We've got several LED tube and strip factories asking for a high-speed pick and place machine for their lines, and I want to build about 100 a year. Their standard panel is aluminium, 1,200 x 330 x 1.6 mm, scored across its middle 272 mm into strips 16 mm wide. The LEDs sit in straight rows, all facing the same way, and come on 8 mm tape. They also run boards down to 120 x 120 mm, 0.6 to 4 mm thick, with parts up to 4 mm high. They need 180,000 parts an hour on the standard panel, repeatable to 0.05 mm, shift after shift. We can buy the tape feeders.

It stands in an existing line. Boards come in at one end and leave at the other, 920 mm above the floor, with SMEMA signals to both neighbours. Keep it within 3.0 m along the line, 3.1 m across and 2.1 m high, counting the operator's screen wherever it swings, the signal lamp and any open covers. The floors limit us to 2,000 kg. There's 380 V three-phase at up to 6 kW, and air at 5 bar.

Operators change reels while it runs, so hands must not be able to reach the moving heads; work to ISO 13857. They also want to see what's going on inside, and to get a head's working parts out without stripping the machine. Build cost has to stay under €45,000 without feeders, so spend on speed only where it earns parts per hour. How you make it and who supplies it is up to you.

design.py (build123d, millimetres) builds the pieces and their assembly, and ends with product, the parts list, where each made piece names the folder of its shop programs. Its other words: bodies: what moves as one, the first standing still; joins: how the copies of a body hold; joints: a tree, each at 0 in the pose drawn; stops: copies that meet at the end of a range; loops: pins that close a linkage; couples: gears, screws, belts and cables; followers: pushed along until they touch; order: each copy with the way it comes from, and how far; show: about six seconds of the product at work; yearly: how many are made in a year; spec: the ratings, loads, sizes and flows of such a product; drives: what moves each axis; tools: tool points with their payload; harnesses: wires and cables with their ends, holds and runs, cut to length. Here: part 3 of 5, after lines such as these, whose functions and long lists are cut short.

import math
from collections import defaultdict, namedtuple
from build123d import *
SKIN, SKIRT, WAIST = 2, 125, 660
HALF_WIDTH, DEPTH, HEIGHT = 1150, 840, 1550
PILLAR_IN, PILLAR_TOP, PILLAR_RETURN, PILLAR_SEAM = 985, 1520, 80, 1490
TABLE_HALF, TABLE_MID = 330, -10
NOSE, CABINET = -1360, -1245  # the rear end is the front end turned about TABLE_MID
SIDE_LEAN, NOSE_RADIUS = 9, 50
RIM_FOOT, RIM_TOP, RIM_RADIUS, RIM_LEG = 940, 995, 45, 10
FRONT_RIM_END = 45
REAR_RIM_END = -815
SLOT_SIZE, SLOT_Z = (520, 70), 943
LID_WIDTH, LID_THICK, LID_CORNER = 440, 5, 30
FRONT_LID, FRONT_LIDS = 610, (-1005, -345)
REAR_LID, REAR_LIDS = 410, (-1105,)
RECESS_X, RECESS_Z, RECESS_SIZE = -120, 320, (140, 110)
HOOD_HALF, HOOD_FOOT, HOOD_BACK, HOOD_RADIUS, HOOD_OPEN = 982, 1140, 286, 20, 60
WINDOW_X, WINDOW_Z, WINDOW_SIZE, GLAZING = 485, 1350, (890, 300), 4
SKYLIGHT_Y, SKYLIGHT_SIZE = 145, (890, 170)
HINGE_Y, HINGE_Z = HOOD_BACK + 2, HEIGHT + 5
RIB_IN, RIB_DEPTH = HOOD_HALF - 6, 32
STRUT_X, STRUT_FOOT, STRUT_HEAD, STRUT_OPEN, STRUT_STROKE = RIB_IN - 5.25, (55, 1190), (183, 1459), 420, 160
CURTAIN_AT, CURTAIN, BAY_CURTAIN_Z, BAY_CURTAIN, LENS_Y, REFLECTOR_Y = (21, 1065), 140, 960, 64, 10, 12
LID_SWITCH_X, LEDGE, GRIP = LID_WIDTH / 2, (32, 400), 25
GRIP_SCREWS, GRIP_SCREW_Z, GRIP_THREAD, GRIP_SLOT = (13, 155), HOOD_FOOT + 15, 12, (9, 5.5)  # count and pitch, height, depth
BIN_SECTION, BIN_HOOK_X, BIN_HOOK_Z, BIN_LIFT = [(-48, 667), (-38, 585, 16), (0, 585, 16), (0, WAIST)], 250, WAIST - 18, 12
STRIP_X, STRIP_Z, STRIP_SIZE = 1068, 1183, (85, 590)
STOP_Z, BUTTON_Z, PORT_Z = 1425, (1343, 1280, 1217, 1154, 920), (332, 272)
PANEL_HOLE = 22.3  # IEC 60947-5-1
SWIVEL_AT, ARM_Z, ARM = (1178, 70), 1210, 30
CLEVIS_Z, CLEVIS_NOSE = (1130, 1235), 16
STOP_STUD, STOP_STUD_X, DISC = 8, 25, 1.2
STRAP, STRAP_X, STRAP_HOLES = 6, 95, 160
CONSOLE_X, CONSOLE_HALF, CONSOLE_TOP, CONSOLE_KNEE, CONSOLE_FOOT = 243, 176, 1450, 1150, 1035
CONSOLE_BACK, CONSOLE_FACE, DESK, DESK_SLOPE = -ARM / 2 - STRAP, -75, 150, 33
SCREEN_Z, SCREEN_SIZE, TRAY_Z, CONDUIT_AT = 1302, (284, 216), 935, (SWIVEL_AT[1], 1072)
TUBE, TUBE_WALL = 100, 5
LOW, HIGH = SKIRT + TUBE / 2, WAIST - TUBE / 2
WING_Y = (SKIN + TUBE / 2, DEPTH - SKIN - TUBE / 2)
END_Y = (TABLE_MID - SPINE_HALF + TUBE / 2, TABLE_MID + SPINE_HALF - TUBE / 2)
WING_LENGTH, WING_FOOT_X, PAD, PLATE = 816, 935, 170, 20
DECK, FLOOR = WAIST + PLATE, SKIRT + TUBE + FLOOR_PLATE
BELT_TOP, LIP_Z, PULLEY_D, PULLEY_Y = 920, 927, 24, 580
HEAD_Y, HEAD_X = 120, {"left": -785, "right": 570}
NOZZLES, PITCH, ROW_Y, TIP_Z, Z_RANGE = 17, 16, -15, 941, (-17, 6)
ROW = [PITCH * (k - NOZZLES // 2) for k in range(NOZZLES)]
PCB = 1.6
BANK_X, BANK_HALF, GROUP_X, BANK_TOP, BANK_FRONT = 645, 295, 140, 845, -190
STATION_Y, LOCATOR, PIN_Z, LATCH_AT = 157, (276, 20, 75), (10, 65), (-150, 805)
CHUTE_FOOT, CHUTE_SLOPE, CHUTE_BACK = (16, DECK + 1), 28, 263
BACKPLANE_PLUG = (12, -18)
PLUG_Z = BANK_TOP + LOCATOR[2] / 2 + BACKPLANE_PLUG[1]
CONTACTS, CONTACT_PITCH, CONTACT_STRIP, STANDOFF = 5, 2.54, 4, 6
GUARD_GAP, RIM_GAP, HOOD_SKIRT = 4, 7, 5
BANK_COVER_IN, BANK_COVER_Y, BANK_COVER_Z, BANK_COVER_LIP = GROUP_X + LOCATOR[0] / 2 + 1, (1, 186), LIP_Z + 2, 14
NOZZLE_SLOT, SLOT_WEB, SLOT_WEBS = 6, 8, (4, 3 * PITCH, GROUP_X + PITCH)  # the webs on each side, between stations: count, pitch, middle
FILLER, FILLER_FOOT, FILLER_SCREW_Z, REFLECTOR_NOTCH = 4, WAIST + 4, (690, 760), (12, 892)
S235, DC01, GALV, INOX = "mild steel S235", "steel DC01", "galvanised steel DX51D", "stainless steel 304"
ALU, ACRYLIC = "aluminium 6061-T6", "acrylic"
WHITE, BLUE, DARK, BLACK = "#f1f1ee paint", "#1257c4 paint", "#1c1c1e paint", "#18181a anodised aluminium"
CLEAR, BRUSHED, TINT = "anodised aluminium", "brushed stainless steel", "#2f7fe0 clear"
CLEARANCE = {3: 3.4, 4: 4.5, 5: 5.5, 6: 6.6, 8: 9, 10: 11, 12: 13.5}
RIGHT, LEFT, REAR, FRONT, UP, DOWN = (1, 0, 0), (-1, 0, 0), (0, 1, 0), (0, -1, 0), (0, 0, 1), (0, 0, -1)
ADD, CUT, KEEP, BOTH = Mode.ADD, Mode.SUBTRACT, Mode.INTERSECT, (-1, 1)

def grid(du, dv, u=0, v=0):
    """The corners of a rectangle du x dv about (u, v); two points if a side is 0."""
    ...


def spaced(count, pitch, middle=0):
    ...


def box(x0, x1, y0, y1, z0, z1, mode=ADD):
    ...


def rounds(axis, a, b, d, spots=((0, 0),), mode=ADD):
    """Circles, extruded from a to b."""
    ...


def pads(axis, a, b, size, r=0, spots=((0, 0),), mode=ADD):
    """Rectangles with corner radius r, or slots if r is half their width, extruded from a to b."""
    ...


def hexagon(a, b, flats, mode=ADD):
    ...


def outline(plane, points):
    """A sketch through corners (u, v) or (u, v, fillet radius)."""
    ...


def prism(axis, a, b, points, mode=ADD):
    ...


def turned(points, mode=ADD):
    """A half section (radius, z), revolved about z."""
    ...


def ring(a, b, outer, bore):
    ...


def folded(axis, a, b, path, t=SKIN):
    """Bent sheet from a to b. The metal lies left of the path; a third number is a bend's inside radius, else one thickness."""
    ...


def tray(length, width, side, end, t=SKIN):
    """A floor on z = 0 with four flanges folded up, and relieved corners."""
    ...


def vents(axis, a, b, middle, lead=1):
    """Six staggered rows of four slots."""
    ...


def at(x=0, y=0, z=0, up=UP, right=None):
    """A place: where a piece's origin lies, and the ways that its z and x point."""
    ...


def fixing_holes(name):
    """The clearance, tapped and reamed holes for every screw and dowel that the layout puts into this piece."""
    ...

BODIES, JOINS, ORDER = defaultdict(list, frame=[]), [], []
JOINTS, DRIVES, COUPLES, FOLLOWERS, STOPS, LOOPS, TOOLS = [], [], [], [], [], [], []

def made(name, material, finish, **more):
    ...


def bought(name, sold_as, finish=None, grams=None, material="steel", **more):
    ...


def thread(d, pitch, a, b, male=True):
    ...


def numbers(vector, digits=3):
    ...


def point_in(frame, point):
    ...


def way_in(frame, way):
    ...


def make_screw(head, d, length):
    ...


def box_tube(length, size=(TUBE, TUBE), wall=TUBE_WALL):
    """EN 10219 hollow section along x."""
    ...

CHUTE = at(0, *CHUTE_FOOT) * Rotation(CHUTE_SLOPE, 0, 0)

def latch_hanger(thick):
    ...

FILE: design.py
@made("Latch hanger", ALU, BLACK)
def make_latch_hanger():
    with BuildPart() as part:
        latch_hanger(12)
        fixing_holes("Latch hanger")
    return part.part


@made("Latch stay", ALU, BLACK)
def make_latch_stay():
    # Between the two groups of feeders, whose latches would bow the bar
    with BuildPart() as part:
        latch_hanger(8)
        rounds("x", -4, 4, 16.5, [(0, LATCH_AT[1])], CUT)
        fixing_holes("Latch stay")
    return part.part


@made("Bank fascia", DC01, WHITE)
def make_bank_fascia():
    # Spent tape leaves through its window.
    with BuildPart() as part:
        folded("x", -BANK_HALF, BANK_HALF, [(26, BANK_TOP - PLATE), (0, BANK_TOP - PLATE), (0, WAIST + 3)])
        pads("y", 0, SKIN, (554, 74), 3, [(0, 709)], CUT)
        fixing_holes("Bank fascia")
    return part.part


@made("Bank cover", DC01, DARK)
def make_bank_cover():
    # Boxes the stations in, so that a hand in empty ones can't reach the heads; each nozzle row picks through a line of slots.
    # Its lips stiffen it, and the front one backs the hood's skirt
    with BuildPart() as part:
        u, z, (front, back), relief = BANK_COVER_IN, BANK_COVER_Z, BANK_COVER_Y, FILLER + 1.5
        half = [(u, z), (u, BANK_TOP), (BANK_HALF, BANK_TOP)]
        folded("y", front + relief, back - relief, [(-x, v) for x, v in half[::-1]] + half)
        folded("x", SKIN + 0.5 - u, u - SKIN - 0.5, [(front, z + BANK_COVER_LIP), (front, z), (back, z), (back, z + BANK_COVER_LIP)])
        webs = [*spaced(*SLOT_WEBS), GROUP_X + ROW[-1] + PITCH / 2]
        webs = [-x for x in webs[::-1]] + webs
        for a, b in zip(webs, webs[1:]):
            pads("z", z, z + SKIN, (b - a - SLOT_WEB, NOZZLE_SLOT), 1, grid(0, 2 * ROW_Y, (a + b) / 2, HEAD_Y), CUT)
        fixing_holes("Bank cover")
    return part.part


def bay_filler(edge):
    """A strip behind the fascia's end, notched round the bank plate; its top lies before a leg of the bank cover. edge: its far side, from the foot up."""
    prism("y", -FILLER / 2, FILLER / 2, [(BANK_COVER_IN - 1, FILLER_FOOT, 2), *[(x, z, 2) for x, z in edge], (BANK_COVER_IN - 1, LIP_Z, 2)])
    box(0, BANK_HALF + 0.3, -FILLER, FILLER, BANK_TOP - PLATE - 5, BANK_TOP + 0.3, CUT)


@made("Outer filler", S235, DARK)
def make_outer_filler():
    # Shuts the gap between a bank and its pillar
    with BuildPart() as part:
        bay_filler([(PILLAR_IN - BANK_X - GUARD_GAP, z) for z in (FILLER_FOOT, LIP_Z)])
        fixing_holes("Outer filler")
    return part.part


@made("Inner filler", S235, DARK)
def make_inner_filler():
    # Shuts the gap between a bank and the table's leaning side, and steps back round the reflector
    with BuildPart() as part:
        room, step = REFLECTOR_NOTCH
        gaps = ((GUARD_GAP, FILLER_FOOT), (GUARD_GAP, step), (room, step), (room, LIP_Z))
        bay_filler([(BANK_X - TABLE_HALF + (z - WAIST) * math.tan(math.radians(SIDE_LEAN)) - gap, z) for gap, z in gaps])
        fixing_holes("Inner filler")
    return part.part


@made("Tape chute", DC01, "#33342c paint")
def make_tape_chute():
    # Catches spent tape behind the locating blocks, turns it down, and leads it forward under the bank.
    with BuildPart() as part:
        half, top, slope = BANK_HALF - 20, LIP_Z + 13, math.radians(CHUTE_SLOPE)
        hood = [(CHUTE.inverse() * Location((0, y, z))).position for y, z in ((CHUTE_BACK, top - 40), (CHUTE_BACK - 40, top), (STATION_Y + 33, top))]
        folded("y", 0, 215, [(-half, 30), (-half, 0), (half, 0), (half, 30)])
        box(4.5 - half, half - 4.5, 215, 220, 0, SKIN)
        folded("x", -half, half, [(220, 0), ((CHUTE_BACK - CHUTE_FOOT[0]) / math.cos(slope), 0), *[(p.Y, p.Z) for p in hood]])
        fixing_holes("Tape chute")
    return part.part


@bought("Snap bush", "snap-in cable bush 20 x 15", "black plastic", 1, "PA6")
def make_snap_bush():
    with BuildPart() as part:
        turned([(7.5, -7), (9.5, -7), (10.4, -2.1), (9.95, -2.1), (9.95, 0), (12, 0), (12, 1.5), (7.5, 1.5)])
    return part.part


@bought("Feeder", "electric tape feeder 8 mm, two stepper motors, 24 V 2 W, RS-485, with sprung latch and five sprung contact pins", "#4b5057 paint", 950, "aluminium")
def make_feeder():
    # It peels its film ahead of both nozzle rows, and indexes a pocket under the row that it serves.
    with BuildPart() as part:
        top, (bar_y, bar_z) = LIP_Z - BANK_TOP, (LATCH_AT[0], LATCH_AT[1] - 8 - BANK_TOP)
        prism("x", -7, 7, [(STATION_Y, 0), (STATION_Y, top - 1, 14), (-20, top - 1), (-120, 45), (-165, 45), (-205, 100), (-215, 135), (-240, 135), (-236, 95), (-212, 20),
                           (-212, bar_z - 8), (bar_y + 12, bar_z - 8), (bar_y + 12, bar_z - 2), (bar_y + 6, bar_z + 1.4), (bar_y + 4.6, bar_z + 1.4), (bar_y + 2.6, bar_z), (-198, bar_z), (-198, 0)])
        box(-4, 4, -15, STATION_Y - 15, top - 1, top)  # the tape in its guide
        box(-3.45, 3.45, -185, -125, -4, 0)  # keel
        rounds("y", STATION_Y, STATION_Y + 12, 7.96, [(0, z) for z in PIN_Z])
        chamfer(part.edges().group_by(Axis.Y)[-1], 1.5)
        # The contact pins are drawn pressed in by 1.5 on the backplane's strip; ground stands 1 further out when free, and makes first.
        strip = STATION_Y + LOCATOR[1] + STANDOFF - CONTACT_STRIP - 0.05  # it stands on its solder
        pads("y", STATION_Y, strip - 2, (6, 16), 0, [(0, LOCATOR[2] / 2)])
        pads("y", strip - 2, strip, (1, 1), 0, [(0, z) for z in spaced(CONTACTS, CONTACT_PITCH, LOCATOR[2] / 2)])
        for y, d in ((112, 62), (40, 42), (-40, 42)):  # sprocket, index motor, film motor
            rounds("x", 5.5, 7, d, [(y, 38)], CUT)
    return part.part


@bought("Feeder blank", "blank for an 8 mm feeder station: the feeder's housing with latch, contact pins and bus chip, without motors", "#8b9097 paint", 600, "aluminium")
def make_feeder_blank():
    # Keeps fingers out of an empty station, and reports to the backplane like a feeder; its top lies 1 below the tapes.
    with BuildPart() as part:
        add(make_feeder())
        box(-4, 4, -15, STATION_Y - 15, LIP_Z - BANK_TOP - 1, LIP_Z - BANK_TOP, CUT)
    return part.part


def lay_bank(b, n, s, stations):
    under = BANK_TOP - PLATE
    uprights = {e: b.put("Bank upright", at(e * (BANK_HALF - 10), 130, DECK)) for e in BOTH}
    slope = b.on(place=CHUTE)
    for e in BOTH:
        b.screw(8, 35, [(e * (BANK_HALF - 10), y, DECK) for y in (42, 218)], UP, [(uprights[e], 20)], n["deck", s], wall=PLATE)
    chute = slope.put("Tape chute", travel=40)
    for e in BOTH:
        slope.screw(4, 10, [(e * (BANK_HALF - 20), y, 18) for y in (80, 190)], (-e, 0, 0), [(chute, SKIN)], uprights[e], "Button", wall=20)
    for g in BOTH:
        spot = (g * GROUP_X - BACKPLANE_PLUG[0], CHUTE_BACK, PLUG_Z)
        b.bore(chute, "clear", 20, SKIN, spot, FRONT)
        b.put("Snap bush", at(*spot, REAR), REAR, 10, snap=chute)
    unit = b.aside()
    plate = unit.put("Bank plate", at(z=BANK_TOP))
    for g in BOTH:
        block = unit.put("Locating block", at(g * GROUP_X, STATION_Y, BANK_TOP))
        unit.screw(4, 30, [(g * GROUP_X + x, STATION_Y + 10, BANK_TOP) for x in spaced(4, 5 * PITCH)], DOWN, [(plate, PLATE)], block)
        back = unit.on(place=at(g * GROUP_X, STATION_Y + LOCATOR[1], BANK_TOP + LOCATOR[2] / 2, REAR, LEFT))
        n["backplane", s, g] = lay_pcb(back, "Backplane", grid(13 * PITCH, 36) + [(PITCH / 2, 18), (-PITCH / 2, -18)], block)
    unit.screw(4, 25, [(0, LATCH_AT[0] + v, under) for v in (-14, 14)], UP, [(plate, PLATE)], unit.put("Latch stay", at(y=LATCH_AT[0]), DOWN), sunk=4)
    bar = unit.put("Latch bar", at(15 - BANK_HALF, *LATCH_AT, RIGHT), RIGHT, 2 * BANK_HALF)
    for e in BOTH:
        hanger = unit.put("Latch hanger", at(e * (BANK_HALF - 9), LATCH_AT[0]), DOWN)
        unit.screw(5, 25, [(e * (BANK_HALF - 9), LATCH_AT[0] + v, under) for v in (-12, 12)], UP, [(plate, PLATE)], hanger, sunk=5.5)
        unit.screw(6, 20, [(e * (BANK_HALF - 15), *LATCH_AT)], (e, 0, 0), [(hanger, 12)], bar)
    fascia = unit.put("Bank fascia", way=DOWN)
    unit.screw(4, 10, [(x, 16, under) for x in spaced(3, 240)], DOWN, [(fascia, SKIN)], plate, "Button", wall=PLATE)
    for e, name in ((s, "Outer filler"), (-s, "Inner filler")):
        filler = unit.put(name, at(0, SKIN + FILLER / 2, 0, UP, (e, 0, 0)), (e, 0, 0), 30)
        unit.screw(4, 8, [(e * (BANK_HALF - 8), SKIN, z) for z in FILLER_SCREW_Z], FRONT, [(fascia, SKIN)], filler, "Button", wall=FILLER)
    b.take(f"bank {s + 2}", unit, FRONT, 260)
    for e in BOTH:
        b.screw(8, 30, [(e * (BANK_HALF - 10), y, under) for y in (75, 140)], UP, [(plate, PLATE)], uprights[e], sunk=9)
    cover = b.put("Bank cover", travel=100)
    b.screw(3, 8, [(x, y, BANK_TOP) for x in spaced(2, 2 * BANK_HALF - 9) for y in spaced(3, 75, sum(BANK_COVER_Y) / 2)], UP, [(cover, SKIN)], plate, "Button")
    n["upright", s], n["bank", s] = uprights[-s], plate
    places = [at(g * GROUP_X + x, 0, BANK_TOP) for g in BOTH for x in ROW]
    b.row("Feeder", places[:stations], FRONT, 380, snap=bar)
    if places[stations:]:
        b.row("Feeder blank", places[stations:], FRONT, 380, snap=bar)


def lay_pcb(b, name, spots, into, wall=0):
    """A board on spacers over z = 0."""
    spacers = b.row("Board spacer", [at(x, y) for x, y in spots], travel=10)
    board = b.put(name, at(z=STANDOFF), travel=20)
    for spacer, (x, y) in zip(spacers, spots):
        b.screw(3, 12, [(x, y, 0)], UP, [(spacer, STANDOFF), (board, PCB)], into, wall=wall)
    return board


# ---------------------------------------------------------------- table covers
RIM_HALF = TABLE_HALF - (RIM_FOOT - WAIST) * math.tan(math.radians(SIDE_LEAN))
FLANGE, TURNED_ROUND = 30, at(0, 2 * TABLE_MID, 0, UP, LEFT)


def table_side(s, end):
    """The upper side leans in, between flanges for the frame below and the rim above."""
    lean, front = math.radians(SIDE_LEAN), NOSE + SKIN
    path = [(TABLE_HALF - FLANGE, WAIST), (TABLE_HALF, WAIST), (RIM_HALF, RIM_FOOT), (RIM_HALF - FLANGE, RIM_FOOT)]
    folded("y", front, end, [(s * x, z) for x, z in path][::s])
    wall = Plane((s * TABLE_HALF, 0, WAIST), x_dir=(0, s, 0), z_dir=(s * math.cos(lean), 0, math.sin(lean)))
    chin = [(front - 5, 80), (front, 80), (front, 6, NOSE_RADIUS - 4), (CABINET + 3, 6), (CABINET + 3, -9), (front - 5, -9)]
    extrude(outline(wall, [(s * p[0], *p[1:]) for p in chin]), 6, both=True, mode=CUT)
    box(0, s * (TABLE_HALF - 5), NOSE, CABINET + 3, WAIST, WAIST + 3, CUT)


def rim(end, lids, length):
    """The stainless top, with rolled edges."""
    x, r = RIM_HALF, RIM_RADIUS - SKIN
    folded("y", NOSE + SKIN, end - RIM_RADIUS - RIM_LEG, [(x - FLANGE, RIM_FOOT), (x, RIM_FOOT), (x, RIM_TOP, r), (-x, RIM_TOP, r), (-x, RIM_FOOT), (FLANGE - x, RIM_FOOT)])
    pads("z", RIM_TOP - SKIN, RIM_TOP, (LID_WIDTH + 1, length + 1), LID_CORNER, [(0, y) for y in lids], CUT)


def bay_sheet(a, b):
    pads("y", 0, SKIN, (b - a, WAIST - 1 - SKIRT), 2, [((a + b) / 2, (WAIST - 1 + SKIRT) / 2)])

@made("Table side right", DC01, WHITE)
def make_table_side_right():
    with BuildPart() as part:
        table_side(1, FRONT_RIM_END)
        fixing_holes("Table side right")
    return part.part


@made("Table side left", DC01, WHITE)
def make_table_side_left():
    with BuildPart() as part:
        table_side(-1, FRONT_RIM_END)
        fixing_holes("Table side left")
    return part.part


@made("Tail side right", DC01, WHITE)
def make_tail_side_right():
    # Of the rear table housing
    with BuildPart() as part:
        table_side(1, REAR_RIM_END)
        fixing_holes("Tail side right")
    return part.part


@made("Tail side left", DC01, WHITE)
def make_tail_side_left():
    # Of the rear table housing
    with BuildPart() as part:
        table_side(-1, REAR_RIM_END)
        fixing_holes("Tail side left")
    return part.part


@made("Table nose", DC01, WHITE)
def make_table_nose():
    # Overhangs the cabinet; boards pass through its slot.
    with BuildPart() as part:
        folded("x", -TABLE_HALF, TABLE_HALF, [(NOSE, RIM_TOP), (NOSE, WAIST + 3, NOSE_RADIUS - 4), (CABINET + 3, WAIST + 3)])
        half = [(TABLE_HALF - 2, WAIST), (TABLE_HALF - 2, WAIST + 13), (RIM_HALF, RIM_FOOT), (RIM_HALF, RIM_TOP, RIM_RADIUS)]
        prism("y", NOSE, 0, half + [(-p[0], *p[1:]) for p in half[::-1]], KEEP)
        pads("y", NOSE, NOSE + SKIN, SLOT_SIZE, SLOT_SIZE[1] / 2, [(0, SLOT_Z)], CUT)
        fixing_holes("Table nose")
    return part.part


@made("Table rim", INOX, BRUSHED)
def make_table_rim():
    with BuildPart() as part:
        rim(FRONT_RIM_END, FRONT_LIDS, FRONT_LID)
        fixing_holes("Table rim")
    return part.part


@made("Tail rim", INOX, BRUSHED)
def make_tail_rim():
    # Of the rear table housing
    with BuildPart() as part:
        rim(REAR_RIM_END, REAR_LIDS, REAR_LID)
        fixing_holes("Tail rim")
    return part.part


@made("Rim end", INOX, BRUSHED)
def make_rim_end():
    # Rolls the rim down in front of the nozzles.
    with BuildPart() as part:
        half = RIM_HALF - RIM_RADIUS - RIM_LEG
        folded("x", -half, half, [(0, RIM_FOOT), (0, RIM_TOP, RIM_RADIUS - SKIN), (-RIM_RADIUS - RIM_LEG, RIM_TOP)])
    return part.part


@bought("Rim corner", "pressed stainless ball corner R45 x 2, with 10 mm legs, for welding", BRUSHED, 70, "stainless steel")
def make_rim_corner():
    with BuildPart() as part:
        with BuildSketch(Plane.XZ) as edge:
            Circle(RIM_RADIUS)
            Circle(RIM_RADIUS - SKIN, mode=CUT)
            Rectangle(RIM_RADIUS, RIM_RADIUS, align=Align.MIN, mode=KEEP)
            with Locations((RIM_RADIUS, 0)):
                Rectangle(SKIN, RIM_TOP - RIM_RADIUS - RIM_FOOT, align=Align.MAX)
        revolve(edge.sketch, Axis.Z, 90)
        leg = extrude(edge.sketch, RIM_LEG, dir=FRONT)
        mirror(leg, Plane((0, 0, 0), z_dir=(1, -1, 0)))
        box(-RIM_LEG, 0, -RIM_LEG, 0, RIM_RADIUS - SKIN, RIM_RADIUS)
    return part.part


@made("Nose bar", INOX, BRUSHED)
def make_nose_bar():
    # Under the rim's front edge, for the nose's four screws
    with BuildPart() as part:
        box(-240, 240, -5, 5, -10, 0)
        fixing_holes("Nose bar")
    return part.part


@made("Lid ledge", INOX, BRUSHED)
def make_lid_ledge():
    # Welded under the rim; a lid lies on four, one along each edge
    with BuildPart() as part:
        pads("z", -SKIN, 0, LEDGE, 3)
    return part.part


@made("Table lid", ACRYLIC, TINT)
def make_table_lid():
    with BuildPart() as part:
        pads("z", 0, LID_THICK, (LID_WIDTH, FRONT_LID), LID_CORNER)
        fixing_holes("Table lid")
    return part.part


@made("Tail lid", ACRYLIC, TINT)
def make_tail_lid():
    # Of the rear table housing
    with BuildPart() as part:
        pads("z", 0, LID_THICK, (LID_WIDTH, REAR_LID), LID_CORNER)
        fixing_holes("Tail lid")
    return part.part


@bought("Lid handle", "bow handle, 110 centres, M5 inserts", "black plastic", 45, "PA6")
def make_lid_handle():
    with BuildPart() as part:
        folded("y", -8, 8, [(63, 0), (63, 44, 6), (-63, 44, 6), (-63, 0)], 15)
        fillet([e for e in part.edges() if abs(e.center().Y) > 7 and e.center().Z > 1], 4)
        fixing_holes("Lid handle")
    return part.part


@made("Vent panel", DC01, WHITE)
def make_vent_panel():
    with BuildPart() as part:
        bay_sheet(CABINET, -1)
        vents("y", 0, SKIN, -915)
        vents("y", 0, SKIN, -305, -1)
        fixing_holes("Vent panel")
    return part.part


@made("Tail panel", DC01, WHITE)
def make_tail_panel():
    # Side of the rear cabinet
    with BuildPart() as part:
        bay_sheet(DEPTH + 1, 2 * TABLE_MID - CABINET)
        fixing_holes("Tail panel")
    return part.part


@made("End door", DC01, WHITE)
def make_end_door():
    with BuildPart() as part:
        bay_sheet(SKIN - TABLE_HALF, TABLE_HALF - SKIN)
        pads("y", 0, SKIN, RECESS_SIZE, 3, [(RECESS_X, RECESS_Z)], CUT)
        fixing_holes("End door")
    return part.part


@made("Door recess", DC01, WHITE)
def make_door_recess():
    # The pocket in the end door, for the socket to the machine upstream.
    with BuildPart() as part:
        tray(RECESS_SIZE[0] + 2 * SKIN, RECESS_SIZE[1] + 2 * SKIN, 40, 40)
        fixing_holes("Door recess")
    return part.part


@made("Supply panel", DC01, WHITE)
def make_supply_panel():
    # The rear end, with mains gland, isolator and fan
    with BuildPart() as part:
        bay_sheet(SKIN - TABLE_HALF, TABLE_HALF - SKIN)
        pads("y", 0, SKIN, (84, 6), 3, [(FAN_AT[0], z) for z in spaced(9, 11, FAN_AT[1])], CUT)
        fixing_holes("Supply panel")
    return part.part


@made("Bay panel", DC01, WHITE)
def make_bay_panel():
    with BuildPart() as part:
        half = (PILLAR_IN - TABLE_HALF) / 2 - 1
        folded("x", -half, half, [(26, WAIST + SKIN), (0, WAIST + SKIN), (0, SKIRT)])
        fixing_holes("Bay panel")
    return part.part


@made("Rear guard", DC01, WHITE)
def make_rear_guard():
    # Closes the bridge below the rear hood, round the table housing
    with BuildPart() as part:
        top, low = HOOD_FOOT - 5, WAIST - 32
        folded("x", 5 - PILLAR_IN, PILLAR_IN - 5, [(48, top), (-SKIN, top), (-SKIN, low)])
        box(-PILLAR_IN - 30, PILLAR_IN + 30, -SKIN, 0, low, top - 10)
        half = [(TABLE_HALF + 2, low), (TABLE_HALF + 2, WAIST), (RIM_HALF + 2, RIM_FOOT), (RIM_HALF + 2, RIM_TOP + 2, RIM_RADIUS + 2)]
        prism("y", -SKIN, 0, half + [(-p[0], *p[1:]) for p in half[::-1]], CUT)
        fixing_holes("Rear guard")
    return part.part


@made("Switch pad", INOX, BRUSHED)
def make_switch_pad():
    # Welded under a ledge, for a lid's switch
    with BuildPart() as part:
        pads("z", 0, 8, (40, 20))
        fixing_holes("Switch pad")
    return part.part


@made("Waste bin", DC01, WHITE)
def make_waste_bin():
    # A trough under the bank's window for loose parts and tape ends; running tape goes on over its lip to the floor.
    # It hangs by two keyholes, and lifts off.
    with BuildPart() as part:
        folded("x", -BANK_HALF, BANK_HALF, BIN_SECTION)  # rolled, as no punch fits between its sides
        pads("y", -SKIN, 0, (8.4, BIN_LIFT + 8), 4.2, grid(2 * BIN_HOOK_X, 0, 0, BIN_HOOK_Z - BIN_LIFT / 2), CUT)
        rounds("y", -SKIN, 0, 15, grid(2 * BIN_HOOK_X, 0, 0, BIN_HOOK_Z - BIN_LIFT), CUT)
    return part.part


@made("Bin end", DC01, WHITE)
def make_bin_end():
    with BuildPart() as part:
        prism("x", -SKIN / 2, SKIN / 2, [(y, z, *(v + SKIN for v in bend)) for y, z, *bend in BIN_SECTION])
    return part.part


@bought("Bin hook", "shoulder screw 8 x 2.5, M5 x 8, low head", "stainless steel", 5, threads=thread(5, 0.8, 0, -8))
def make_bin_hook():
    with BuildPart() as part:
        turned([(0, -8), (2.5, -8), (2.5, 0), (4, 0), (4, 2.5), (6.5, 2.5), (6.5, 5.5), (0, 5.5)])
        hexagon(3, 5.5, 4, CUT)
    return part.part


def lay_panels(b, n):
    front, rear, bays = b, b.on(place=at(0, DEPTH, 0, UP, LEFT)), {}
    middle = (PILLAR_IN + TABLE_HALF) / 2
    for s in BOTH:
        out, x = (s, 0, 0), s * (TABLE_HALF - SKIN)
        for name, screws in (("Vent panel", (-1125, -600, -75)), ("Tail panel", (900, 1130))):
            panel = b.put(name, at(s * (TABLE_HALF - 1) + 1, 0, 0, UP, REAR), out, 15)
            for z in (LOW, HIGH):
                b.screw(5, 10, [(x, y, z) for y in screws], out, [(panel, SKIN)], n["long", s, z], "Button", wall=TUBE_WALL)
        for y, face, e in zip(WING_Y, (front, rear), (s, -s)):
            bays[s, y] = face.put("Bay panel", at(e * middle), FRONT, 40)
            face.screw(5, 10, [(e * middle + u, SKIN, LOW) for u in (-285, 285)], FRONT, [(bays[s, y], SKIN)], n["wing", s, y, LOW], "Button", wall=TUBE_WALL)
    guard = rear.put("Rear guard", way=FRONT, travel=560)
    for s in BOTH:
        rear.screw(5, 10, [(-s * (PILLAR_IN + 18), 0, z) for z in (DECK + 40, HOOD_FOOT - 45)], FRONT, [(guard, SKIN)], n["pillar", s], "Button", wall=SKIN)
        xs = spaced(2, 2 * BIN_HOOK_X, s * BANK_X)
        rear.screw(5, 10, [(-x, SKIN, BIN_HOOK_Z) for x in xs], FRONT, [(bays[s, WING_Y[1]], SKIN), (guard, SKIN)], n["wing", s, WING_Y[1], HIGH], "Button", wall=TUBE_WALL)
        for x in xs:
            b.bore(bays[s, WING_Y[0]], "clear", CLEARANCE[5], SKIN, (x, 0, BIN_HOOK_Z), REAR)
            b.bore(n["wing", s, WING_Y[0], HIGH], "tap", 5, TUBE_WALL, (x, SKIN, BIN_HOOK_Z), REAR)
        hooks, span = b.row("Bin hook", [at(x, 0, BIN_HOOK_Z, FRONT) for x in xs], FRONT, 12), (0, BIN_LIFT + 3.5)
        unit = b.joint("slide", "left bin" if s < 0 else "right bin", (xs[0], 0, BIN_HOOK_Z), UP, span, lifts_off=True).aside()
        trough = unit.put("Waste bin", at(s * BANK_X))
        STOPS.extend({"joint": unit.body, "at": end, "between": [trough, hooks[0]]} for end in span)
        for e in BOTH:
            unit.put("Bin end", at(s * BANK_X + e * (BANK_HALF + SKIN / 2)), (e, 0, 0), weld=trough)
        b.steps += [{"group": trough.lower(), "steps": unit.steps}, {"put": ["@" + trough.lower()], "path": [(0, 0, BIN_LIFT), (0, -60, 0)]}]


def lay_ends(b, n):
    for name, y, end in (("End door", END_Y[0], b), ("Supply panel", END_Y[1], b.on(place=TURNED_ROUND))):
        end = end.on(place=at(y=CABINET))
        unit = end.aside()
        panel = unit.put(name)
        (lay_recess if name == "End door" else lay_supply)(unit, n, panel)
        end.take(name.lower(), unit, FRONT, 100)
        for z in (LOW, HIGH):
            end.screw(5, 10, [(x, SKIN, z) for x in (-180, 180)], FRONT, [(panel, SKIN)], n["cross", y, z], "Button", wall=TUBE_WALL)


def lay_table(b, n, name, flip, end, lids, length):
    shell, top = b.aside(), b.aside()
    nose = shell.put("Table nose")
    sides = {s: shell.put(f"{name} side {side}", way=(s, 0, 0), weld=nose) for s, side in zip(BOTH, ("left", "right"))}
    cover = top.put(f"{name} rim")
    rolled = top.put("Rim end", at(y=end), REAR, weld=cover)
    for s, right in ((1, RIGHT), (-1, REAR)):  # TIG welded and dressed
        top.put("Rim corner", at(s * (RIM_HALF - RIM_RADIUS), end - RIM_RADIUS, RIM_TOP - RIM_RADIUS, UP, right), REAR, weld=[cover, rolled])
    for y in lids:
        edges = [at(s * flip * (LID_WIDTH / 2 + 4), y, RIM_TOP - SKIN) for s in BOTH] + [at(0, y + s * (length / 2 + 2), RIM_TOP - SKIN, UP, REAR) for s in BOTH]
        n["ledges", y] = top.row("Lid ledge", edges, DOWN, weld=cover)
        under = top.on(place=at(flip * LID_SWITCH_X, y, RIM_TOP - 2 * SKIN, DOWN, REAR))
        pad, n["lid switch", y] = under.put("Switch pad", weld=n["ledges", y][1]), under.put("Lid switch", at(z=8))
        under.screw(4, 16, [(x, 0, 8) for x in (-10, 10)], UP, [(n["lid switch", y], 10)], pad, "Button", wall=8)
    n["right side", name] = sides[flip]
    z = RIM_TOP - SKIN - 5
    bar = top.put("Nose bar", at(0, NOSE + SKIN, z, FRONT), DOWN, weld=cover)
    shell.take(f"{name.lower()} rim", top, UP, 70)
    count = len(lids) + 1
    rows = spaced(count, (end - CABINET - 140) / (count - 1), (end + CABINET) / 2 - 20)
    for s in BOTH:
        shell.screw(4, 8, [(s * (RIM_HALF - 18), y, RIM_FOOT) for y in rows], DOWN, [(sides[s], SKIN)], cover, "Button", wall=SKIN)
    shell.screw(4, 8, [(x, NOSE + SKIN, z) for x in spaced(4, 150)], FRONT, [(nose, SKIN)], bar, "Button", wall=10)
    for s in BOTH if flip > 0 else ():
        lean = math.radians(SIDE_LEAN)
        wall = shell.on(place=at(s * RIM_HALF, REFLECTOR_Y, RIM_FOOT, (s * math.cos(lean), 0, math.sin(lean)), (0, s, 0)))
        wall.screw(4, 12, [(0, v, 0) for v in (-18, -36)], UP, [(wall.put("Bay reflector"), 7)], sides[s], "Button", wall=SKIN)
    b.take(f"{name.lower()} shell", shell, FRONT, end - NOSE)
    for s in BOTH:  # screwed from below, through holes in the tube's underside, while the side panels are off
        tube, spots = n["long", s * flip, HIGH], [(s * (TABLE_HALF - 20), y + 10 * s, WAIST) for y in (CABINET + 150, *rows[1:])]
        for x, y, _ in spots:
            b.bore(tube, "clear", 13, TUBE_WALL, (x, y, WAIST - TUBE), UP)
        b.screw(5, 12, spots, DOWN, [(tube, TUBE_WALL)], sides[s], wall=SKIN, lift=TUBE)


def lay_lids(b, n, name, flip, lids, length):
    for k, y in enumerate(lids):
        unit = b.on(place=at(0, y, RIM_TOP - SKIN, UP, LEFT if k else RIGHT)).aside()
        lid, grip_y = unit.put(f"{name} lid"), 45 - length / 2
        handle = unit.put("Lid handle", at(0, grip_y, LID_THICK))
        unit.screw(5, 12, [(x, grip_y, LID_THICK) for x in (-55, 55)], DOWN, [(lid, LID_THICK)], handle, "Button")
        unit.put("Lid magnet", at((-flip if k else flip) * (LID_SWITCH_X - 19), 0, 0, DOWN, REAR), DOWN, glue=lid)
        b.take(f"{name.lower()} lid {k + 1}", unit)
        JOINS.extend([lid, ledge, "rests"] for ledge in n["ledges", y])


# ---------------------------------------------------------------- pillars, roof and hoods
HOODS = {"front hood": at(), "rear hood": at(0, DEPTH, 0, UP, LEFT)}
HOOD_HINGE = "butt hinge 80 x 60 x 2.5, stainless"
GAS_SPRING = "gas spring 8/18, stroke 160, 420 between eyes, 280 N, end-damped"  # a pair holds either hood open, and lets it rest shut
STRUT = Vector(0, STRUT_HEAD[0] - STRUT_FOOT[0], STRUT_HEAD[1] - STRUT_FOOT[1])


def pillar(s):
    inner, outer = s * PILLAR_IN, s * HALF_WIDTH
    path = [(inner, PILLAR_RETURN), (inner, 0), (outer, 0), (outer, DEPTH), (inner, DEPTH), (inner, DEPTH - PILLAR_RETURN)]
    folded("z", SKIRT, PILLAR_TOP - SKIN, path[::s])
    box(inner, inner + s * 2.5 * SKIN, 0, DEPTH, SKIRT, DECK + 5, CUT)
    for y, e in ((0, 1), (DEPTH, -1)):  # cut back for the top's rolled ends
        prism("x", inner, outer, [(y, PILLAR_SEAM), (y + e * SKIN, PILLAR_SEAM), (y + e * SKIN, PILLAR_TOP - SKIN, HOOD_RADIUS - SKIN), (y + e * 30, PILLAR_TOP - SKIN), (y, PILLAR_TOP)], CUT)
        box(inner, outer, y, y + e * (2 * SKIN + 0.2), PILLAR_SEAM, PILLAR_TOP, CUT)
    vents("x", outer, outer - s * SKIN, DEPTH / 2)
    rounds("y", 0, SKIN, PANEL_HOLE, [(s * STRIP_X, z) for z in (STOP_Z, *BUTTON_Z)], CUT)


def hinge_leaf(s, knuckles):
    box(-40, 40, s * 5.5, s * 30, -5, -2.5)
    for a, b in knuckles:
        box(a, b, 0, s * 6, -5, -2.5)
        rounds("x", a, b, 10)


@made("Pillar right", DC01, WHITE)
def make_pillar_right():
    with BuildPart() as part:
        pillar(1)
        fixing_holes("Pillar right")
    return part.part


@made("Pillar left", DC01, WHITE)
def make_pillar_left():
    with BuildPart() as part:
        pillar(-1)
        fixing_holes("Pillar left")
    return part.part


@made("Pillar top", DC01, WHITE)
def make_pillar_top():
    # Rolled down at both ends to match the hoods; its seams are welded and dressed.
    with BuildPart() as part:
        end, leg, between = DEPTH / 2, PILLAR_SEAM - PILLAR_TOP, DEPTH / 2 - PILLAR_RETURN
        folded("x", 0, HALF_WIDTH - PILLAR_IN, [(end, leg), (end, 0, HOOD_RADIUS - SKIN), (-end, 0, HOOD_RADIUS - SKIN), (-end, leg)])
        box(0, 6, -between, between, -SKIN, 0, CUT)
        folded("y", 3 - between, between - 3, [(20, 0), (0, 0), (0, -60)])
        fixing_holes("Pillar top")
    return part.part


@made("Button strip", "aluminium 5052-H32", BLACK)
def make_button_strip():
    with BuildPart() as part:
        pads("y", -1.5, 0, STRIP_SIZE, 10, [(0, STRIP_Z)])
        rounds("y", -1.5, 0, PANEL_HOLE, [(0, z) for z in (STOP_Z, *BUTTON_Z)], CUT)
    return part.part


@made("Strut block", S235, WHITE)
def make_strut_block():
    # Takes a gas spring's lower pin; the shut hood rests against it.
    with BuildPart() as part:
        pads("x", -4, 4, (2 * (STRUT_FOOT[0] - RIB_DEPTH), 44), 4)
        fixing_holes("Strut block")
    return part.part


@made("Roof", DC01, WHITE)
def make_roof():
    with BuildPart() as part:
        tray(2 * PILLAR_IN, DEPTH - 2 * HINGE_Y - 4, 25, 80)
        fixing_holes("Roof")
    return part.part


def grip_slots(a, b):
    """Slots for the grip's screws, all but the middle one, which locates."""
    pads("y", a, b, GRIP_SLOT, GRIP_SLOT[1] / 2, [(x, GRIP_SCREW_Z) for x in spaced(*GRIP_SCREWS) if x], CUT)


@made("Hood", DC01, WHITE)
def make_hood():
    with BuildPart() as part:
        folded("x", -HOOD_HALF, HOOD_HALF, [(HOOD_BACK, HEIGHT - 25), (HOOD_BACK, HEIGHT), (0, HEIGHT, HOOD_RADIUS - SKIN), (0, HOOD_FOOT), (12, HOOD_FOOT)])
        pads("y", 0, SKIN, WINDOW_SIZE, 15, grid(2 * WINDOW_X, 0, 0, WINDOW_Z), CUT)
        pads("z", HEIGHT - SKIN, HEIGHT, SKYLIGHT_SIZE, 15, grid(2 * WINDOW_X, 0, 0, SKYLIGHT_Y), CUT)
        grip_slots(0, SKIN)
        fixing_holes("Hood")
    return part.part


@made("Hood rib", S235, WHITE)
def make_hood_rib():
    # Closes and stiffens each end of a hood.
    with BuildPart() as part:
        top, low, back = HEIGHT - SKIN, HOOD_FOOT + 5, HOOD_BACK - 5
        y, z = STRUT_HEAD
        lug = [(y - 45, top - 34, 15), (y - 13, z - 14, 10), (y + 13, z - 14, 10), (y + 45, top - 34, 15)]
        prism("x", -3, 3, [(SKIN, low), (RIB_DEPTH, low, 3), (RIB_DEPTH, top - 34, 40), *lug, (back, top - 34, 10), (back, top), (SKIN, top, HOOD_RADIUS - SKIN)])
        fixing_holes("Hood rib")
    return part.part


@made("Hood window", ACRYLIC, TINT)
def make_hood_window():
    with BuildPart() as part:
        pads("z", 0, GLAZING, (WINDOW_SIZE[0] + 30, WINDOW_SIZE[1] + 30), 15)
    return part.part


@made("Hood skylight", ACRYLIC, TINT)
def make_hood_skylight():
    with BuildPart() as part:
        pads("z", 0, GLAZING, (SKYLIGHT_SIZE[0] + 30, SKYLIGHT_SIZE[1] + 30), 15)
    return part.part


@made("Hood grip", "aluminium 6063-T6", BLUE)
def make_hood_grip():
    # Stiffens the hood's lower edge: 150 N at its middle moves it 4 mm of the 6 to the heads.
    with BuildPart() as part:
        pads("x", -HOOD_HALF, HOOD_HALF, (GRIP, GRIP), 2, [(-GRIP / 2, GRIP / 2)])
        fixing_holes("Hood grip")
    return part.part


@made("Hood skirt", "PC", "clear")
def make_hood_skirt():
    # Clear guard that shuts the front below the hood, down to the tapes and round the table, and opens with the hood.
    # It is clamped lightly behind the grip, and its slots let it grow with warmth
    with BuildPart() as part:
        foot, side = LIP_Z + GUARD_GAP, RIM_HALF + RIM_GAP
        half = [(HOOD_HALF, HOOD_FOOT + GRIP, 2), (HOOD_HALF, foot, 5), (side, foot, 5), (side, RIM_TOP + RIM_GAP, RIM_RADIUS + RIM_GAP)]
        prism("y", -HOOD_SKIRT, 0, half + [(-p[0], *p[1:]) for p in half[::-1]])
        grip_slots(-HOOD_SKIRT, 0)
        fixing_holes("Hood skirt")
    return part.part


@bought("Hinge leaf", HOOD_HINGE, "stainless steel", 70)
def make_hinge_leaf():
    with BuildPart() as part:
        hinge_leaf(1, [(-40, -20), (20, 40)])
        rounds("x", -20, 20, 5)
        fixing_holes("Hinge leaf")
    return part.part


@bought("Hinge flap", HOOD_HINGE, "stainless steel", 60)
def make_hinge_flap():
    with BuildPart() as part:
        hinge_leaf(-1, [(-19.9, 19.9)])
        rounds("x", -20, 20, 5.1, mode=CUT)
        fixing_holes("Hinge flap")
    return part.part


@bought("Gas spring tube", GAS_SPRING, "black paint", 160)
def make_gas_spring_tube():
    with BuildPart() as part:
        rounds("x", -5, 5, 16)
        rounds("z", 6, 32, 8)
        rounds("z", 32, 225, 18)
        rounds("z", STRUT_OPEN - STRUT_STROKE - 220, 225, 8.1, mode=CUT)
        rounds("x", -5, 5, 8.1, mode=CUT)
    return part.part


@bought("Gas spring rod", GAS_SPRING, "chrome", 90)
def make_gas_spring_rod():
    with BuildPart() as part:
        rounds("x", -5, 5, 16)
        rounds("z", -220, -6, 8)
        rounds("x", -5, 5, 8.1, mode=CUT)
    return part.part


@bought("Strut pin", "shoulder screw 8 x 12, M6 x 6, low head, with locking patch", "stainless steel", 9, threads=thread(6, 1, 0, -6))
def make_strut_pin():
    with BuildPart() as part:
        turned([(0, -6), (3, -6), (3, 0), (4, 0), (4, 12), (6.5, 12), (6.5, 15), (0, 15)])
        hexagon(12.5, 15, 4, CUT)
    return part.part


def lay_pillars(b, n):
    for s, side in zip(BOTH, ("left", "right")):
        unit = b.aside()
        n["pillar", s] = shell = unit.put(f"Pillar {side}")
        n["pillar top", s] = unit.put("Pillar top", at(s * PILLAR_IN, DEPTH / 2, PILLAR_TOP, UP, (s, 0, 0)), travel=70, weld=shell)
        for (name, place), e in zip(HOODS.items(), (s, -s)):
            n["strut", name, e] = lay_strut(unit.on(place=place), name, side, e, shell)
        if s > 0:
            n["stiffener"] = unit.put("Pillar stiffener", at(HALF_WIDTH - SKIN), LEFT, 20, weld=shell)
        lay_controls(unit, n, s)
        b.take(f"{side} pillar", unit, (s, 0, 0), 220)
        for z in (LOW, HIGH):
            b.screw(5, 10, [(s * (HALF_WIDTH - SKIN), y, z) for y in (135, DEPTH - 135)], (s, 0, 0), [(shell, SKIN)], n["end", s, z], "Button", wall=TUBE_WALL)
    unit = b.aside()
    n["roof"] = roof = unit.put("Roof", at(0, DEPTH / 2, HEIGHT, DOWN))
    n["lamp"] = unit.put("Work lamp", at(0, DEPTH / 2, HEIGHT - SKIN, DOWN), DOWN)
    unit.screw(4, 8, [(x, DEPTH / 2, HEIGHT - SKIN) for x in (-400, 400)], UP, [(roof, SKIN)], n["lamp"], "Button")
    b.take("roof", unit, UP, 90)
    for s in BOTH:
        b.screw(5, 10, [(s * PILLAR_IN, y, PILLAR_TOP - 35) for y in spaced(3, 90, DEPTH / 2)], (-s, 0, 0), [(roof, SKIN)], n["pillar top", s], "Button", wall=SKIN, lift=4)


def lay_strut(b, hood, side, s, shell):
    """A gas spring, pinned to its block on a pillar; rod down, so that its oil cushions the end of the stroke."""
    foot, head, inward, along = (s * STRUT_X, *STRUT_FOOT), (s * STRUT_X, *STRUT_HEAD), (-s, 0, 0), numbers(STRUT.normalized(), 9)
    block = b.put("Strut block", at(s * (PILLAR_IN - 4), *STRUT_FOOT), inward, weld=shell)
    rod = b.joint("hinge", f"{hood} rod {side}", foot, RIGHT, (-20, 20))
    tube = rod.joint("slide", f"{hood} strut {side}", foot, along, [round(STRUT_OPEN - STRUT.length - by, 1) for by in (STRUT_STROKE, 0)])
    spring = [tube.add("Gas spring tube", at(*head, -Vector(along))), rod.add("Gas spring rod", at(*foot, -Vector(along)))]
    b.step(spring, inward)
    b.bore(block, "tap", 6, 8, (s * (PILLAR_IN - 8), *STRUT_FOOT), (s, 0, 0))
    b.put("Strut pin", at(s * (PILLAR_IN - 8), *STRUT_FOOT, inward), inward, 20)
    LOOPS.append({"between": [tube.body, hood], "at": point_in(b.frame, head), "axis": RIGHT})
    return block, spring


def lay_hood(b, n, name):
    hood = b.joint("hinge", name, (0, HINGE_Y, HINGE_Z), LEFT, (0, HOOD_OPEN))
    entry, unit = JOINTS[-1], hood.aside()
    skin = unit.put("Hood")
    ribs = {s: unit.put("Hood rib", at(s * (RIB_IN + 3)), (s, 0, 0), weld=skin) for s in BOTH}
    unit.row("Hood window", [at(s * WINDOW_X, SKIN, WINDOW_Z, REAR) for s in BOTH], REAR, 20, glue=skin)  # acrylic foam tape
    unit.row("Hood skylight", [at(s * WINDOW_X, SKYLIGHT_Y, HEIGHT - SKIN, DOWN) for s in BOTH], DOWN, 20, glue=skin)
    skirt = [(unit.put("Hood skirt", way=FRONT), HOOD_SKIRT)] if name == "front hood" else []
    face = -HOOD_SKIRT if skirt else 0
    grip = unit.put("Hood grip", at(0, face, HOOD_FOOT), FRONT)
    unit.screw(5, 16 if skirt else 12, [(x, face, GRIP_SCREW_Z) for x in spaced(*GRIP_SCREWS)], REAR, [*skirt, (skin, SKIN)], grip, "Button", deep=GRIP_THREAD)
    b.take(name, unit, UP, 630 if skirt else 430)
    for x in spaced(3, 760):
        leaves = [b.add("Hinge leaf", at(x, HINGE_Y, HINGE_Z)), hood.add("Hinge flap", at(x, HINGE_Y, HINGE_Z))]
        b.step(leaves)
        for bench, leaf, s, into in ((b, leaves[0], 1, n["roof"]), (hood, leaves[1], -1, skin)):
            bench.screw(5, 10, [(x + u, HINGE_Y + s * 20, HEIGHT) for u in (-26, 26)], UP, [(leaf, 2.5)], into, "Button", wall=SKIN)
    way_out = [(0, DEPTH, 0)] if skirt else [(0, 0, -390), (0, -350, 0)]  # over the beam while the rear hood is off, or under the hood
    for s in BOTH:
        hood.bore(ribs[s], "tap", 6, 6, (s * RIB_IN, *STRUT_HEAD), (s, 0, 0))
        pin = hood.add("Strut pin", at(s * RIB_IN, *STRUT_HEAD, (-s, 0, 0)))
        b.steps.append({"put": [pin], "path": [way_in(b.frame, move) for move in ((-s * 780, 0, 0), *way_out)]})
    block, entry["holds_by"] = n["strut", name, 1]
    STOPS.append({"joint": name, "at": 0, "between": [ribs[1], block]})


# ---------------------------------------------------------------- console
DESK_Y = CONSOLE_FACE - DESK * math.cos(math.radians(DESK_SLOPE))
DESK_Z = CONSOLE_KNEE - DESK * math.sin(math.radians(DESK_SLOPE))
KNUCKLE_Z = (CLEVIS_Z[0] + 6, CLEVIS_Z[1] - 6)


@made("Arm clevis", S235, "#b9bcc2 paint")
def make_arm_clevis():
    # Screwed to the right pillar; the shoulders of its upper lug stop the arm's stud before case or arm reach the pillar.
    with BuildPart() as part:
        x = HALF_WIDTH - SWIVEL_AT[0]
        folded("y", -30, 30, [(0, CLEVIS_Z[1]), (x, CLEVIS_Z[1]), (x, CLEVIS_Z[0]), (CLEVIS_NOSE, CLEVIS_Z[0])], 4)
        rounds("z", CLEVIS_Z[1] - 4, CLEVIS_Z[1], 2 * CLEVIS_NOSE)
        rounds("z", *CLEVIS_Z, 10.2, mode=CUT)
        fixing_holes("Arm clevis")
    return part.part


@made("Arm knuckle", S235, "#b9bcc2 paint")
def make_arm_knuckle():
    with BuildPart() as part:
        pads("z", *KNUCKLE_Z, (ARM, ARM), 6)
        rounds("z", *KNUCKLE_Z, 10.2, mode=CUT)
    return part.part


@made("Console arm", S235, "#b9bcc2 paint")
def make_console_arm():
    with BuildPart() as part:
        box_tube(340, (ARM, ARM), 3)
    return part.part


@made("Console strap", S235, "#b9bcc2 paint")
def make_console_strap():
    # Welded across the arm; the console is screwed to two
    with BuildPart() as part:
        pads("y", CONSOLE_BACK, -ARM / 2, (ARM, STRAP_HOLES + 24))
        fixing_holes("Console strap")
    return part.part


@made("Pillar stiffener", S235, WHITE)
def make_pillar_stiffener():
    # Inside the right pillar; takes the console's moment off the skin
    with BuildPart() as part:
        pads("x", -8, 0, (122, 810), 4, [(SWIVEL_AT[1] - 1, 1105)])
        rounds("x", -8, 0, 44, [CONDUIT_AT], CUT)
        fixing_holes("Pillar stiffener")
    return part.part


@bought("Slot grommet", "oval cable grommet 100 x 20, for 3 mm sheet", "black rubber", 6, "rubber")
def make_slot_grommet():
    with BuildPart() as part:
        pads("z", -3, 0, (100, 20), 10)
        for a in (-4.5, 0):
            pads("z", a, a + 1.5, (103, 23), 11.5)
        pads("z", -4.5, 1.5, (96, 16), 8, mode=CUT)
    return part.part


@bought("Friction washer", "nylon washer 10.5 x 24 x 2", "white plastic", 1, "PA6")
def make_friction_washer():
    with BuildPart() as part:
        ring(0, 2, 24, 10.5)
    return part.part


@bought("Disc spring", "disc spring EN 16983 A20, 20 x 10.2 x 1.1, 1.55 high when free", "blackened steel", 2)
def make_disc_spring():
    # Pressed to 1.2, two in series keep 1.5 kN on the friction washers: 6 N m, or 15 N at the console's far edge
    with BuildPart() as part:
        turned([(5.1, 0), (10, DISC - 1.1), (10, DISC), (5.1, 1.1)])
    return part.part


@bought("Stop stud", "plain weld stud 8 x 12, ISO 13918", "#b9bcc2 paint", 5)
def make_stop_stud():
    with BuildPart() as part:
        turned([(0, 0), (STOP_STUD / 2, 0), (STOP_STUD / 2, 12, 1), (0, 12)])
    return part.part


@bought("Swivel bolt", "ISO4762 M10x130")
def make_swivel_bolt():
    with BuildPart() as part:
        add(make_screw("Cap", 10, 130))
    return part.part


@bought("Swivel nut", "ISO7040 M10")
def make_swivel_nut():
    with BuildPart() as part:
        hexagon(0, 11.4, 16)
        turned([(5, 0), (8, 0), (9.25, 1), (9.25, 7.4), (8, 8.4), (7.5, 8.4), (7.5, 10.4), (6.4, 11.4), (5, 11.4)], KEEP)
    return part.part


@made("Console face", DC01, BLUE)
def make_console_face():
    # Screen surround, keyboard desk and front apron in one sheet.
    with BuildPart() as part:
        half = CONSOLE_HALF - SKIN
        folded("x", -half, half, [(CONSOLE_FACE, CONSOLE_TOP - SKIN), (CONSOLE_FACE, CONSOLE_KNEE), (DESK_Y, DESK_Z), (DESK_Y, CONSOLE_FOOT), (DESK_Y + 16, CONSOLE_FOOT)])
        fillet(part.edges().filter_by(Axis.Y).group_by(Axis.Z)[-1], 23)
        pads("y", CONSOLE_FACE, CONSOLE_FACE + SKIN, SCREEN_SIZE, 3, [(0, SCREEN_Z)], CUT)
        fixing_holes("Console face")
    return part.part


@made("Console wrap", DC01, BLUE)
def make_console_wrap():
    # Top and both cheeks.
    with BuildPart() as part:
        folded("y", DESK_Y, CONSOLE_BACK, [(CONSOLE_HALF, CONSOLE_FOOT), (CONSOLE_HALF, CONSOLE_TOP, 23), (-CONSOLE_HALF, CONSOLE_TOP, 23), (-CONSOLE_HALF, CONSOLE_FOOT)])
        prism("x", -CONSOLE_HALF, CONSOLE_HALF, [(CONSOLE_FACE, CONSOLE_TOP), (CONSOLE_FACE, CONSOLE_KNEE), (DESK_Y, DESK_Z), (DESK_Y, CONSOLE_TOP)], CUT)
        fixing_holes("Console wrap")
    return part.part


@made("Console floor", DC01, BLUE)
def make_console_floor():
    with BuildPart() as part:
        box(SKIN - CONSOLE_HALF, CONSOLE_HALF - SKIN, DESK_Y + 16, CONSOLE_BACK, CONSOLE_FOOT, CONSOLE_FOOT + SKIN)
        fixing_holes("Console floor")
    return part.part


@made("Console back", DC01, BLUE)
def make_console_back():
    # Carries the screen on VESA 100
    with BuildPart() as part:
        half = CONSOLE_HALF - SKIN
        folded("z", CONSOLE_KNEE - 30, CONSOLE_TOP - 30, [(half, CONSOLE_BACK - 26), (half, CONSOLE_BACK), (-half, CONSOLE_BACK), (-half, CONSOLE_BACK - 26)], 3)
        prism("y", CONSOLE_BACK - 3, CONSOLE_BACK, [(7 - half, CONSOLE_FOOT + 3), (half - 7, CONSOLE_FOOT + 3), (half - 7, CONSOLE_TOP - 3, 18), (7 - half, CONSOLE_TOP - 3, 18)])
        pads("y", CONSOLE_BACK - 3, CONSOLE_BACK, (100, 20), 10, [(25, CONDUIT_AT[1] - 10)], CUT)
        fixing_holes("Console back")
    return part.part


@bought("Monitor", "open-frame touch monitor 14 inch, USB-C 15 W, with hub, VESA 100", "black paint", 1900)
def make_monitor():
    with BuildPart() as part:
        pads("y", CONSOLE_FACE + SKIN, CONSOLE_FACE + 32, (SCREEN_SIZE[0] + 24, SCREEN_SIZE[1] + 24), 4)
        pads("y", CONSOLE_FACE + 32, CONSOLE_BACK - 3, (150, 130), 4)
        pads("y", CONSOLE_FACE + SKIN, CONSOLE_FACE + 4, (SCREEN_SIZE[0] - 9, SCREEN_SIZE[1] - 9), mode=CUT)
        sockets("Monitor")
        fixing_holes("Monitor")
    return part.part


@bought("Monitor glass", "open-frame touch monitor 14 inch, USB-C 15 W, with hub, VESA 100", "#35c6ee plastic", 280, "glass")
def make_monitor_glass():
    with BuildPart() as part:
        pads("y", CONSOLE_FACE + SKIN, CONSOLE_FACE + 4, (SCREEN_SIZE[0] - 12, SCREEN_SIZE[1] - 12))
    return part.part


@bought("Keyboard", "panel keyboard, 80 keys, USB, M4 inserts", "#3b3836 plastic", 420, "ABS")
def make_keyboard():
    with BuildPart() as part:
        pads("z", 0, 9, (320, 112), 5)
        pads("z", 9, 14, (15, 15), 0, [(x, y) for x in spaced(16, 19) for y in spaced(5, 20)])
        fixing_holes("Keyboard")
    return part.part


@made("Mouse tray", DC01, DARK)
def make_mouse_tray():
    with BuildPart() as part:
        half = CONSOLE_HALF - 14
        folded("y", DESK_Y + 25, CONSOLE_BACK - 9.5, [(16 - half, CONSOLE_FOOT), (-half, CONSOLE_FOOT), (-half, TRAY_Z), (half, TRAY_Z), (half, CONSOLE_FOOT), (half - 16, CONSOLE_FOOT)])
        folded("x", 4.5 - half, half - 4.5, [(DESK_Y + 20, TRAY_Z + 14), (DESK_Y + 20, TRAY_Z), (CONSOLE_BACK - 5, TRAY_Z), (CONSOLE_BACK - 5, CONSOLE_FOOT - 3)])
        fixing_holes("Mouse tray")
    return part.part


@bought("Mouse", "wireless optical mouse", "black plastic", 80, "ABS")
def make_mouse():
    with BuildPart() as part:
        pads("z", 0, 34, (60, 104), 28)
        fillet(part.edges().group_by(Axis.Z)[-1], 22)
    return part.part

def lay_console(b, n):
    b = b.on(place=at(*SWIVEL_AT))
    clevis = b.put("Arm clevis", way=RIGHT)
    b.screw(6, 16, [(HALF_WIDTH - SKIN - SWIVEL_AT[0], y, z) for y, z in grid(42, 70, 0, sum(CLEVIS_Z) / 2)], RIGHT, [(n["pillar", 1], SKIN), (clevis, 4)], n["stiffener"], "Button", wall=8)
    reach = round(math.degrees(math.acos(STOP_STUD / 2 / STOP_STUD_X)), 1)
    swing = b.joint("hinge", "console", (0, 0, ARM_Z), UP, (-reach, reach))
    entry, arm = JOINTS[-1], swing.aside()
    knuckle = arm.put("Arm knuckle")
    tube = arm.put("Console arm", at(ARM / 2 + 170, 0, ARM_Z), RIGHT, weld=knuckle)
    straps = arm.row("Console strap", [at(CONSOLE_X + s * STRAP_X, 0, ARM_Z) for s in BOTH], FRONT, weld=tube)
    stud = arm.put("Stop stud", at(STOP_STUD_X, 0, ARM_Z + ARM / 2), weld=tube)
    STOPS.extend({"joint": swing.body, "at": s * reach, "between": [stud, clevis]} for s in BOTH)
    n["arm earth"] = arm.put("Earth stud", at(ARM + 5, 0, ARM_Z - ARM / 2, DOWN), DOWN, 20, weld=tube)
    b.take("console arm", arm, RIGHT)
    washers = b.row("Friction washer", [at(z=KNUCKLE_Z[0] - 2), at(z=KNUCKLE_Z[1])], FRONT)
    b.put("Swivel bolt", at(z=CLEVIS_Z[1]), UP, 135)
    for place in (at(0, 0, CLEVIS_Z[0], DOWN), at(z=CLEVIS_Z[0] - 2 * DISC)):
        b.put("Disc spring", place, DOWN, 30)
    b.put("Swivel nut", at(0, 0, CLEVIS_Z[0] - 2 * DISC, DOWN), DOWN, 30)
    entry["holds_by"] = [washers[0], knuckle]

    desk = swing.on(place=at(CONSOLE_X))
    case, inside = desk.aside(), desk.aside()
    wrap = case.put("Console wrap")
    face = case.put("Console face", way=FRONT, travel=200, weld=wrap)
    floor = case.put("Console floor", way=DOWN, weld=[wrap, face])
    slope = case.on(place=at(0, CONSOLE_FACE, CONSOLE_KNEE) * Rotation(DESK_SLOPE, 0, 0) * at(y=-DESK / 2 - 6))
    n["keyboard"] = slope.put("Keyboard", travel=20)
    slope.bore(face, "clear", 20, SKIN, (-100, 30, 0), DOWN)
    slope.screw(4, 8, [(x, y, 0) for x, y in grid(280, 0, 0, 30)], DOWN, [(face, SKIN)], n["keyboard"], "Button")
    n["console back"] = back = inside.put("Console back")
    n["console earth"] = inside.put("Earth stud", at(-125, CONSOLE_BACK, CONDUIT_AT[1] + 25, REAR), REAR, 20, weld=back)
    inside.put("Slot grommet", at(25, CONSOLE_BACK, CONDUIT_AT[1] - 10, REAR), REAR, 10, snap=back)
    n["monitor"], glass = inside.add("Monitor", at(z=SCREEN_Z)), inside.add("Monitor glass", at(z=SCREEN_Z))
    inside.step([n["monitor"], glass], FRONT)
    inside.screw(4, 10, [(x, CONSOLE_BACK - 3, z) for x, z in grid(100, 100, 0, SCREEN_Z)], REAR, [(back, 3)], n["monitor"], "Button")
    case.take("screen", inside, REAR, 70)
    for s in BOTH:
        case.screw(4, 8, [(s * (CONSOLE_HALF - SKIN), CONSOLE_BACK - 17, z) for z in (CONSOLE_KNEE, CONSOLE_TOP - 60)], (s, 0, 0), [(wrap, SKIN)], back, "Button", wall=3)
    shelf = case.put("Mouse tray", way=DOWN)
    case.screw(4, 8, [(x, y, CONSOLE_FOOT) for x, y in grid(2 * CONSOLE_HALF - 49, 100, 0, DESK_Y + 100)], DOWN, [(shelf, SKIN)], floor, "Button", wall=SKIN)
    desk.take("console", case, FRONT)
    for s, strap in zip(BOTH, straps):
        desk.screw(5, 12, [(x, CONSOLE_BACK, z) for x, z in grid(0, STRAP_HOLES, s * STRAP_X, ARM_Z)], REAR, [(strap, STRAP)], back, wall=3)
    desk.put("Mouse", at(CONSOLE_HALF - 65, DESK_Y + 100, TRAY_Z + SKIN), UP, 20, rests=shelf)


# ---------------------------------------------------------------- electrics and air but for the controls, the tower and the chains
FAN_AT, GLAND_AT, LINE_OUT_AT = (-120, 400), (160, 290), (-190, 270)
SOCKETS = {}


def top_row(z, pitch, y=0, **plugs):
    """Sockets in a row on a unit's upper face: the plug, the middle of its mouth, its way out."""
    return {name: (plug, (x, y, z + 4), UP) for (name, plug), x in zip(plugs.items(), spaced(len(plugs), pitch))}


def sockets(name):
    for plug, mouth, out in SOCKETS[name].values():
        with Locations(at(*mouth, out)):
            if plug.startswith("pluggable"):
                Box(5.08 * int(plug.split()[-1]) + 2, 12, 5, align=(Align.CENTER, Align.CENTER, Align.MAX))
            elif plug in ("RJ45", "USB-A", "HDMI"):
                Box(16, 12, 5, align=(Align.CENTER, Align.CENTER, Align.MAX))
            else:
                Cylinder({"M17": 9, "M12": 6}.get(plug[:3], 4), 5, align=(Align.CENTER, Align.CENTER, Align.MAX))


def cased_unit(length, width, height):
    """A vented case with a screw flange at each end."""
    pads("z", 0, height, (length, width), 3)
    pads("z", 0, 2, (length + 30, width - 10), 3)
    for s in BOTH:
        pads("y", s * width / 2, s * (width / 2 - 2), (4, height * 0.6), 0, [(x, height / 2) for x in spaced(int(length / 16), 12)], CUT)


def rail_unit(width, length, height):
    """A device that snaps over the lips of a 35 mm rail, EN 60715."""
    prism("x", -width / 2, width / 2, [(u * s, v) for s in BOTH for u, v in [(17.6, 7.5), (17.6, 6.4), (16.9, 6.4), (17.8, 3), (length / 2, 3), (length / 2, height), (14, height), (14, height + 10)][::s]])


P2, P3, P4, P5 = (f"pluggable 5.08 {pins}" for pins in (2, 3, 4, 5))
SOCKETS["Isolator"] = {"line": (P5, (0, -16, -74), DOWN), "load": (P5, (0, 16, -74), DOWN)}
SOCKETS["Breaker"] = {**top_row(62, 0, 30, line=P5), **top_row(62, 0, -30, load=P5)}
SOCKETS["Mains filter"] = top_row(60, 100, line=P5, load=P5)
SOCKETS["Terminal block"] = {**top_row(45, 40, 28, a=P5, b=P5), **top_row(45, 40, -28, c=P5, d=P5)}
SOCKETS["Contactor"] = {**top_row(80, 0, 32, line=P5), **top_row(80, 0, -32, load=P5), **top_row(90, 0, coil=P4)}
SOCKETS["Safety relay"] = {**top_row(100, 28, 36, k1=P4, k2=P4, power=P2), "conveyor": (P2, (60, 36, 104), UP), **top_row(110, 28, left_bay=P4, lid1=P4, lid2=P4, lid3=P4, signal=P4, right_bay=P4),
                           **top_row(100, 28, -36, sender=P2, left=P4, right=P4, front=P4, rear=P4, receiver=P4)}
SOCKETS["Power supply"] = {**top_row(50, 0, 35, mains=P3), **top_row(50, 45, -35, pc=P2, io=P2, relay=P2)}
SOCKETS["Y drive"] = {**top_row(160, 50, 18, mains=P5, motor="M17 8"), **top_row(160, 50, -18, bus_in="RJ45", bus_out="RJ45")}
SOCKETS["Head drive"] = {**top_row(170, 60, 50, bus_in="RJ45", mains=P5, bus_out="RJ45"), **top_row(170, 40, -50, coil="M17 8", scale="M12 8", front="M17 8", rear="M17 8"),
                         "trigger": (P4, (0, 0, 174), UP)}
SOCKETS["Computer"] = {**top_row(100, 32, 80, cam1="RJ45", cam2="RJ45", bus="RJ45", power=P2, serial=P3, cam5="RJ45", cam3="RJ45", cam4="RJ45"),
                       **top_row(100, 0, 20, screen="USB-C"), **top_row(100, 0, -40, safety=P4)}
SOCKETS["Vacuum pump"] = {"mains": (P5, (-60, 0, 174), UP), "suction": ("fitting", (70, -64, 130), FRONT)}
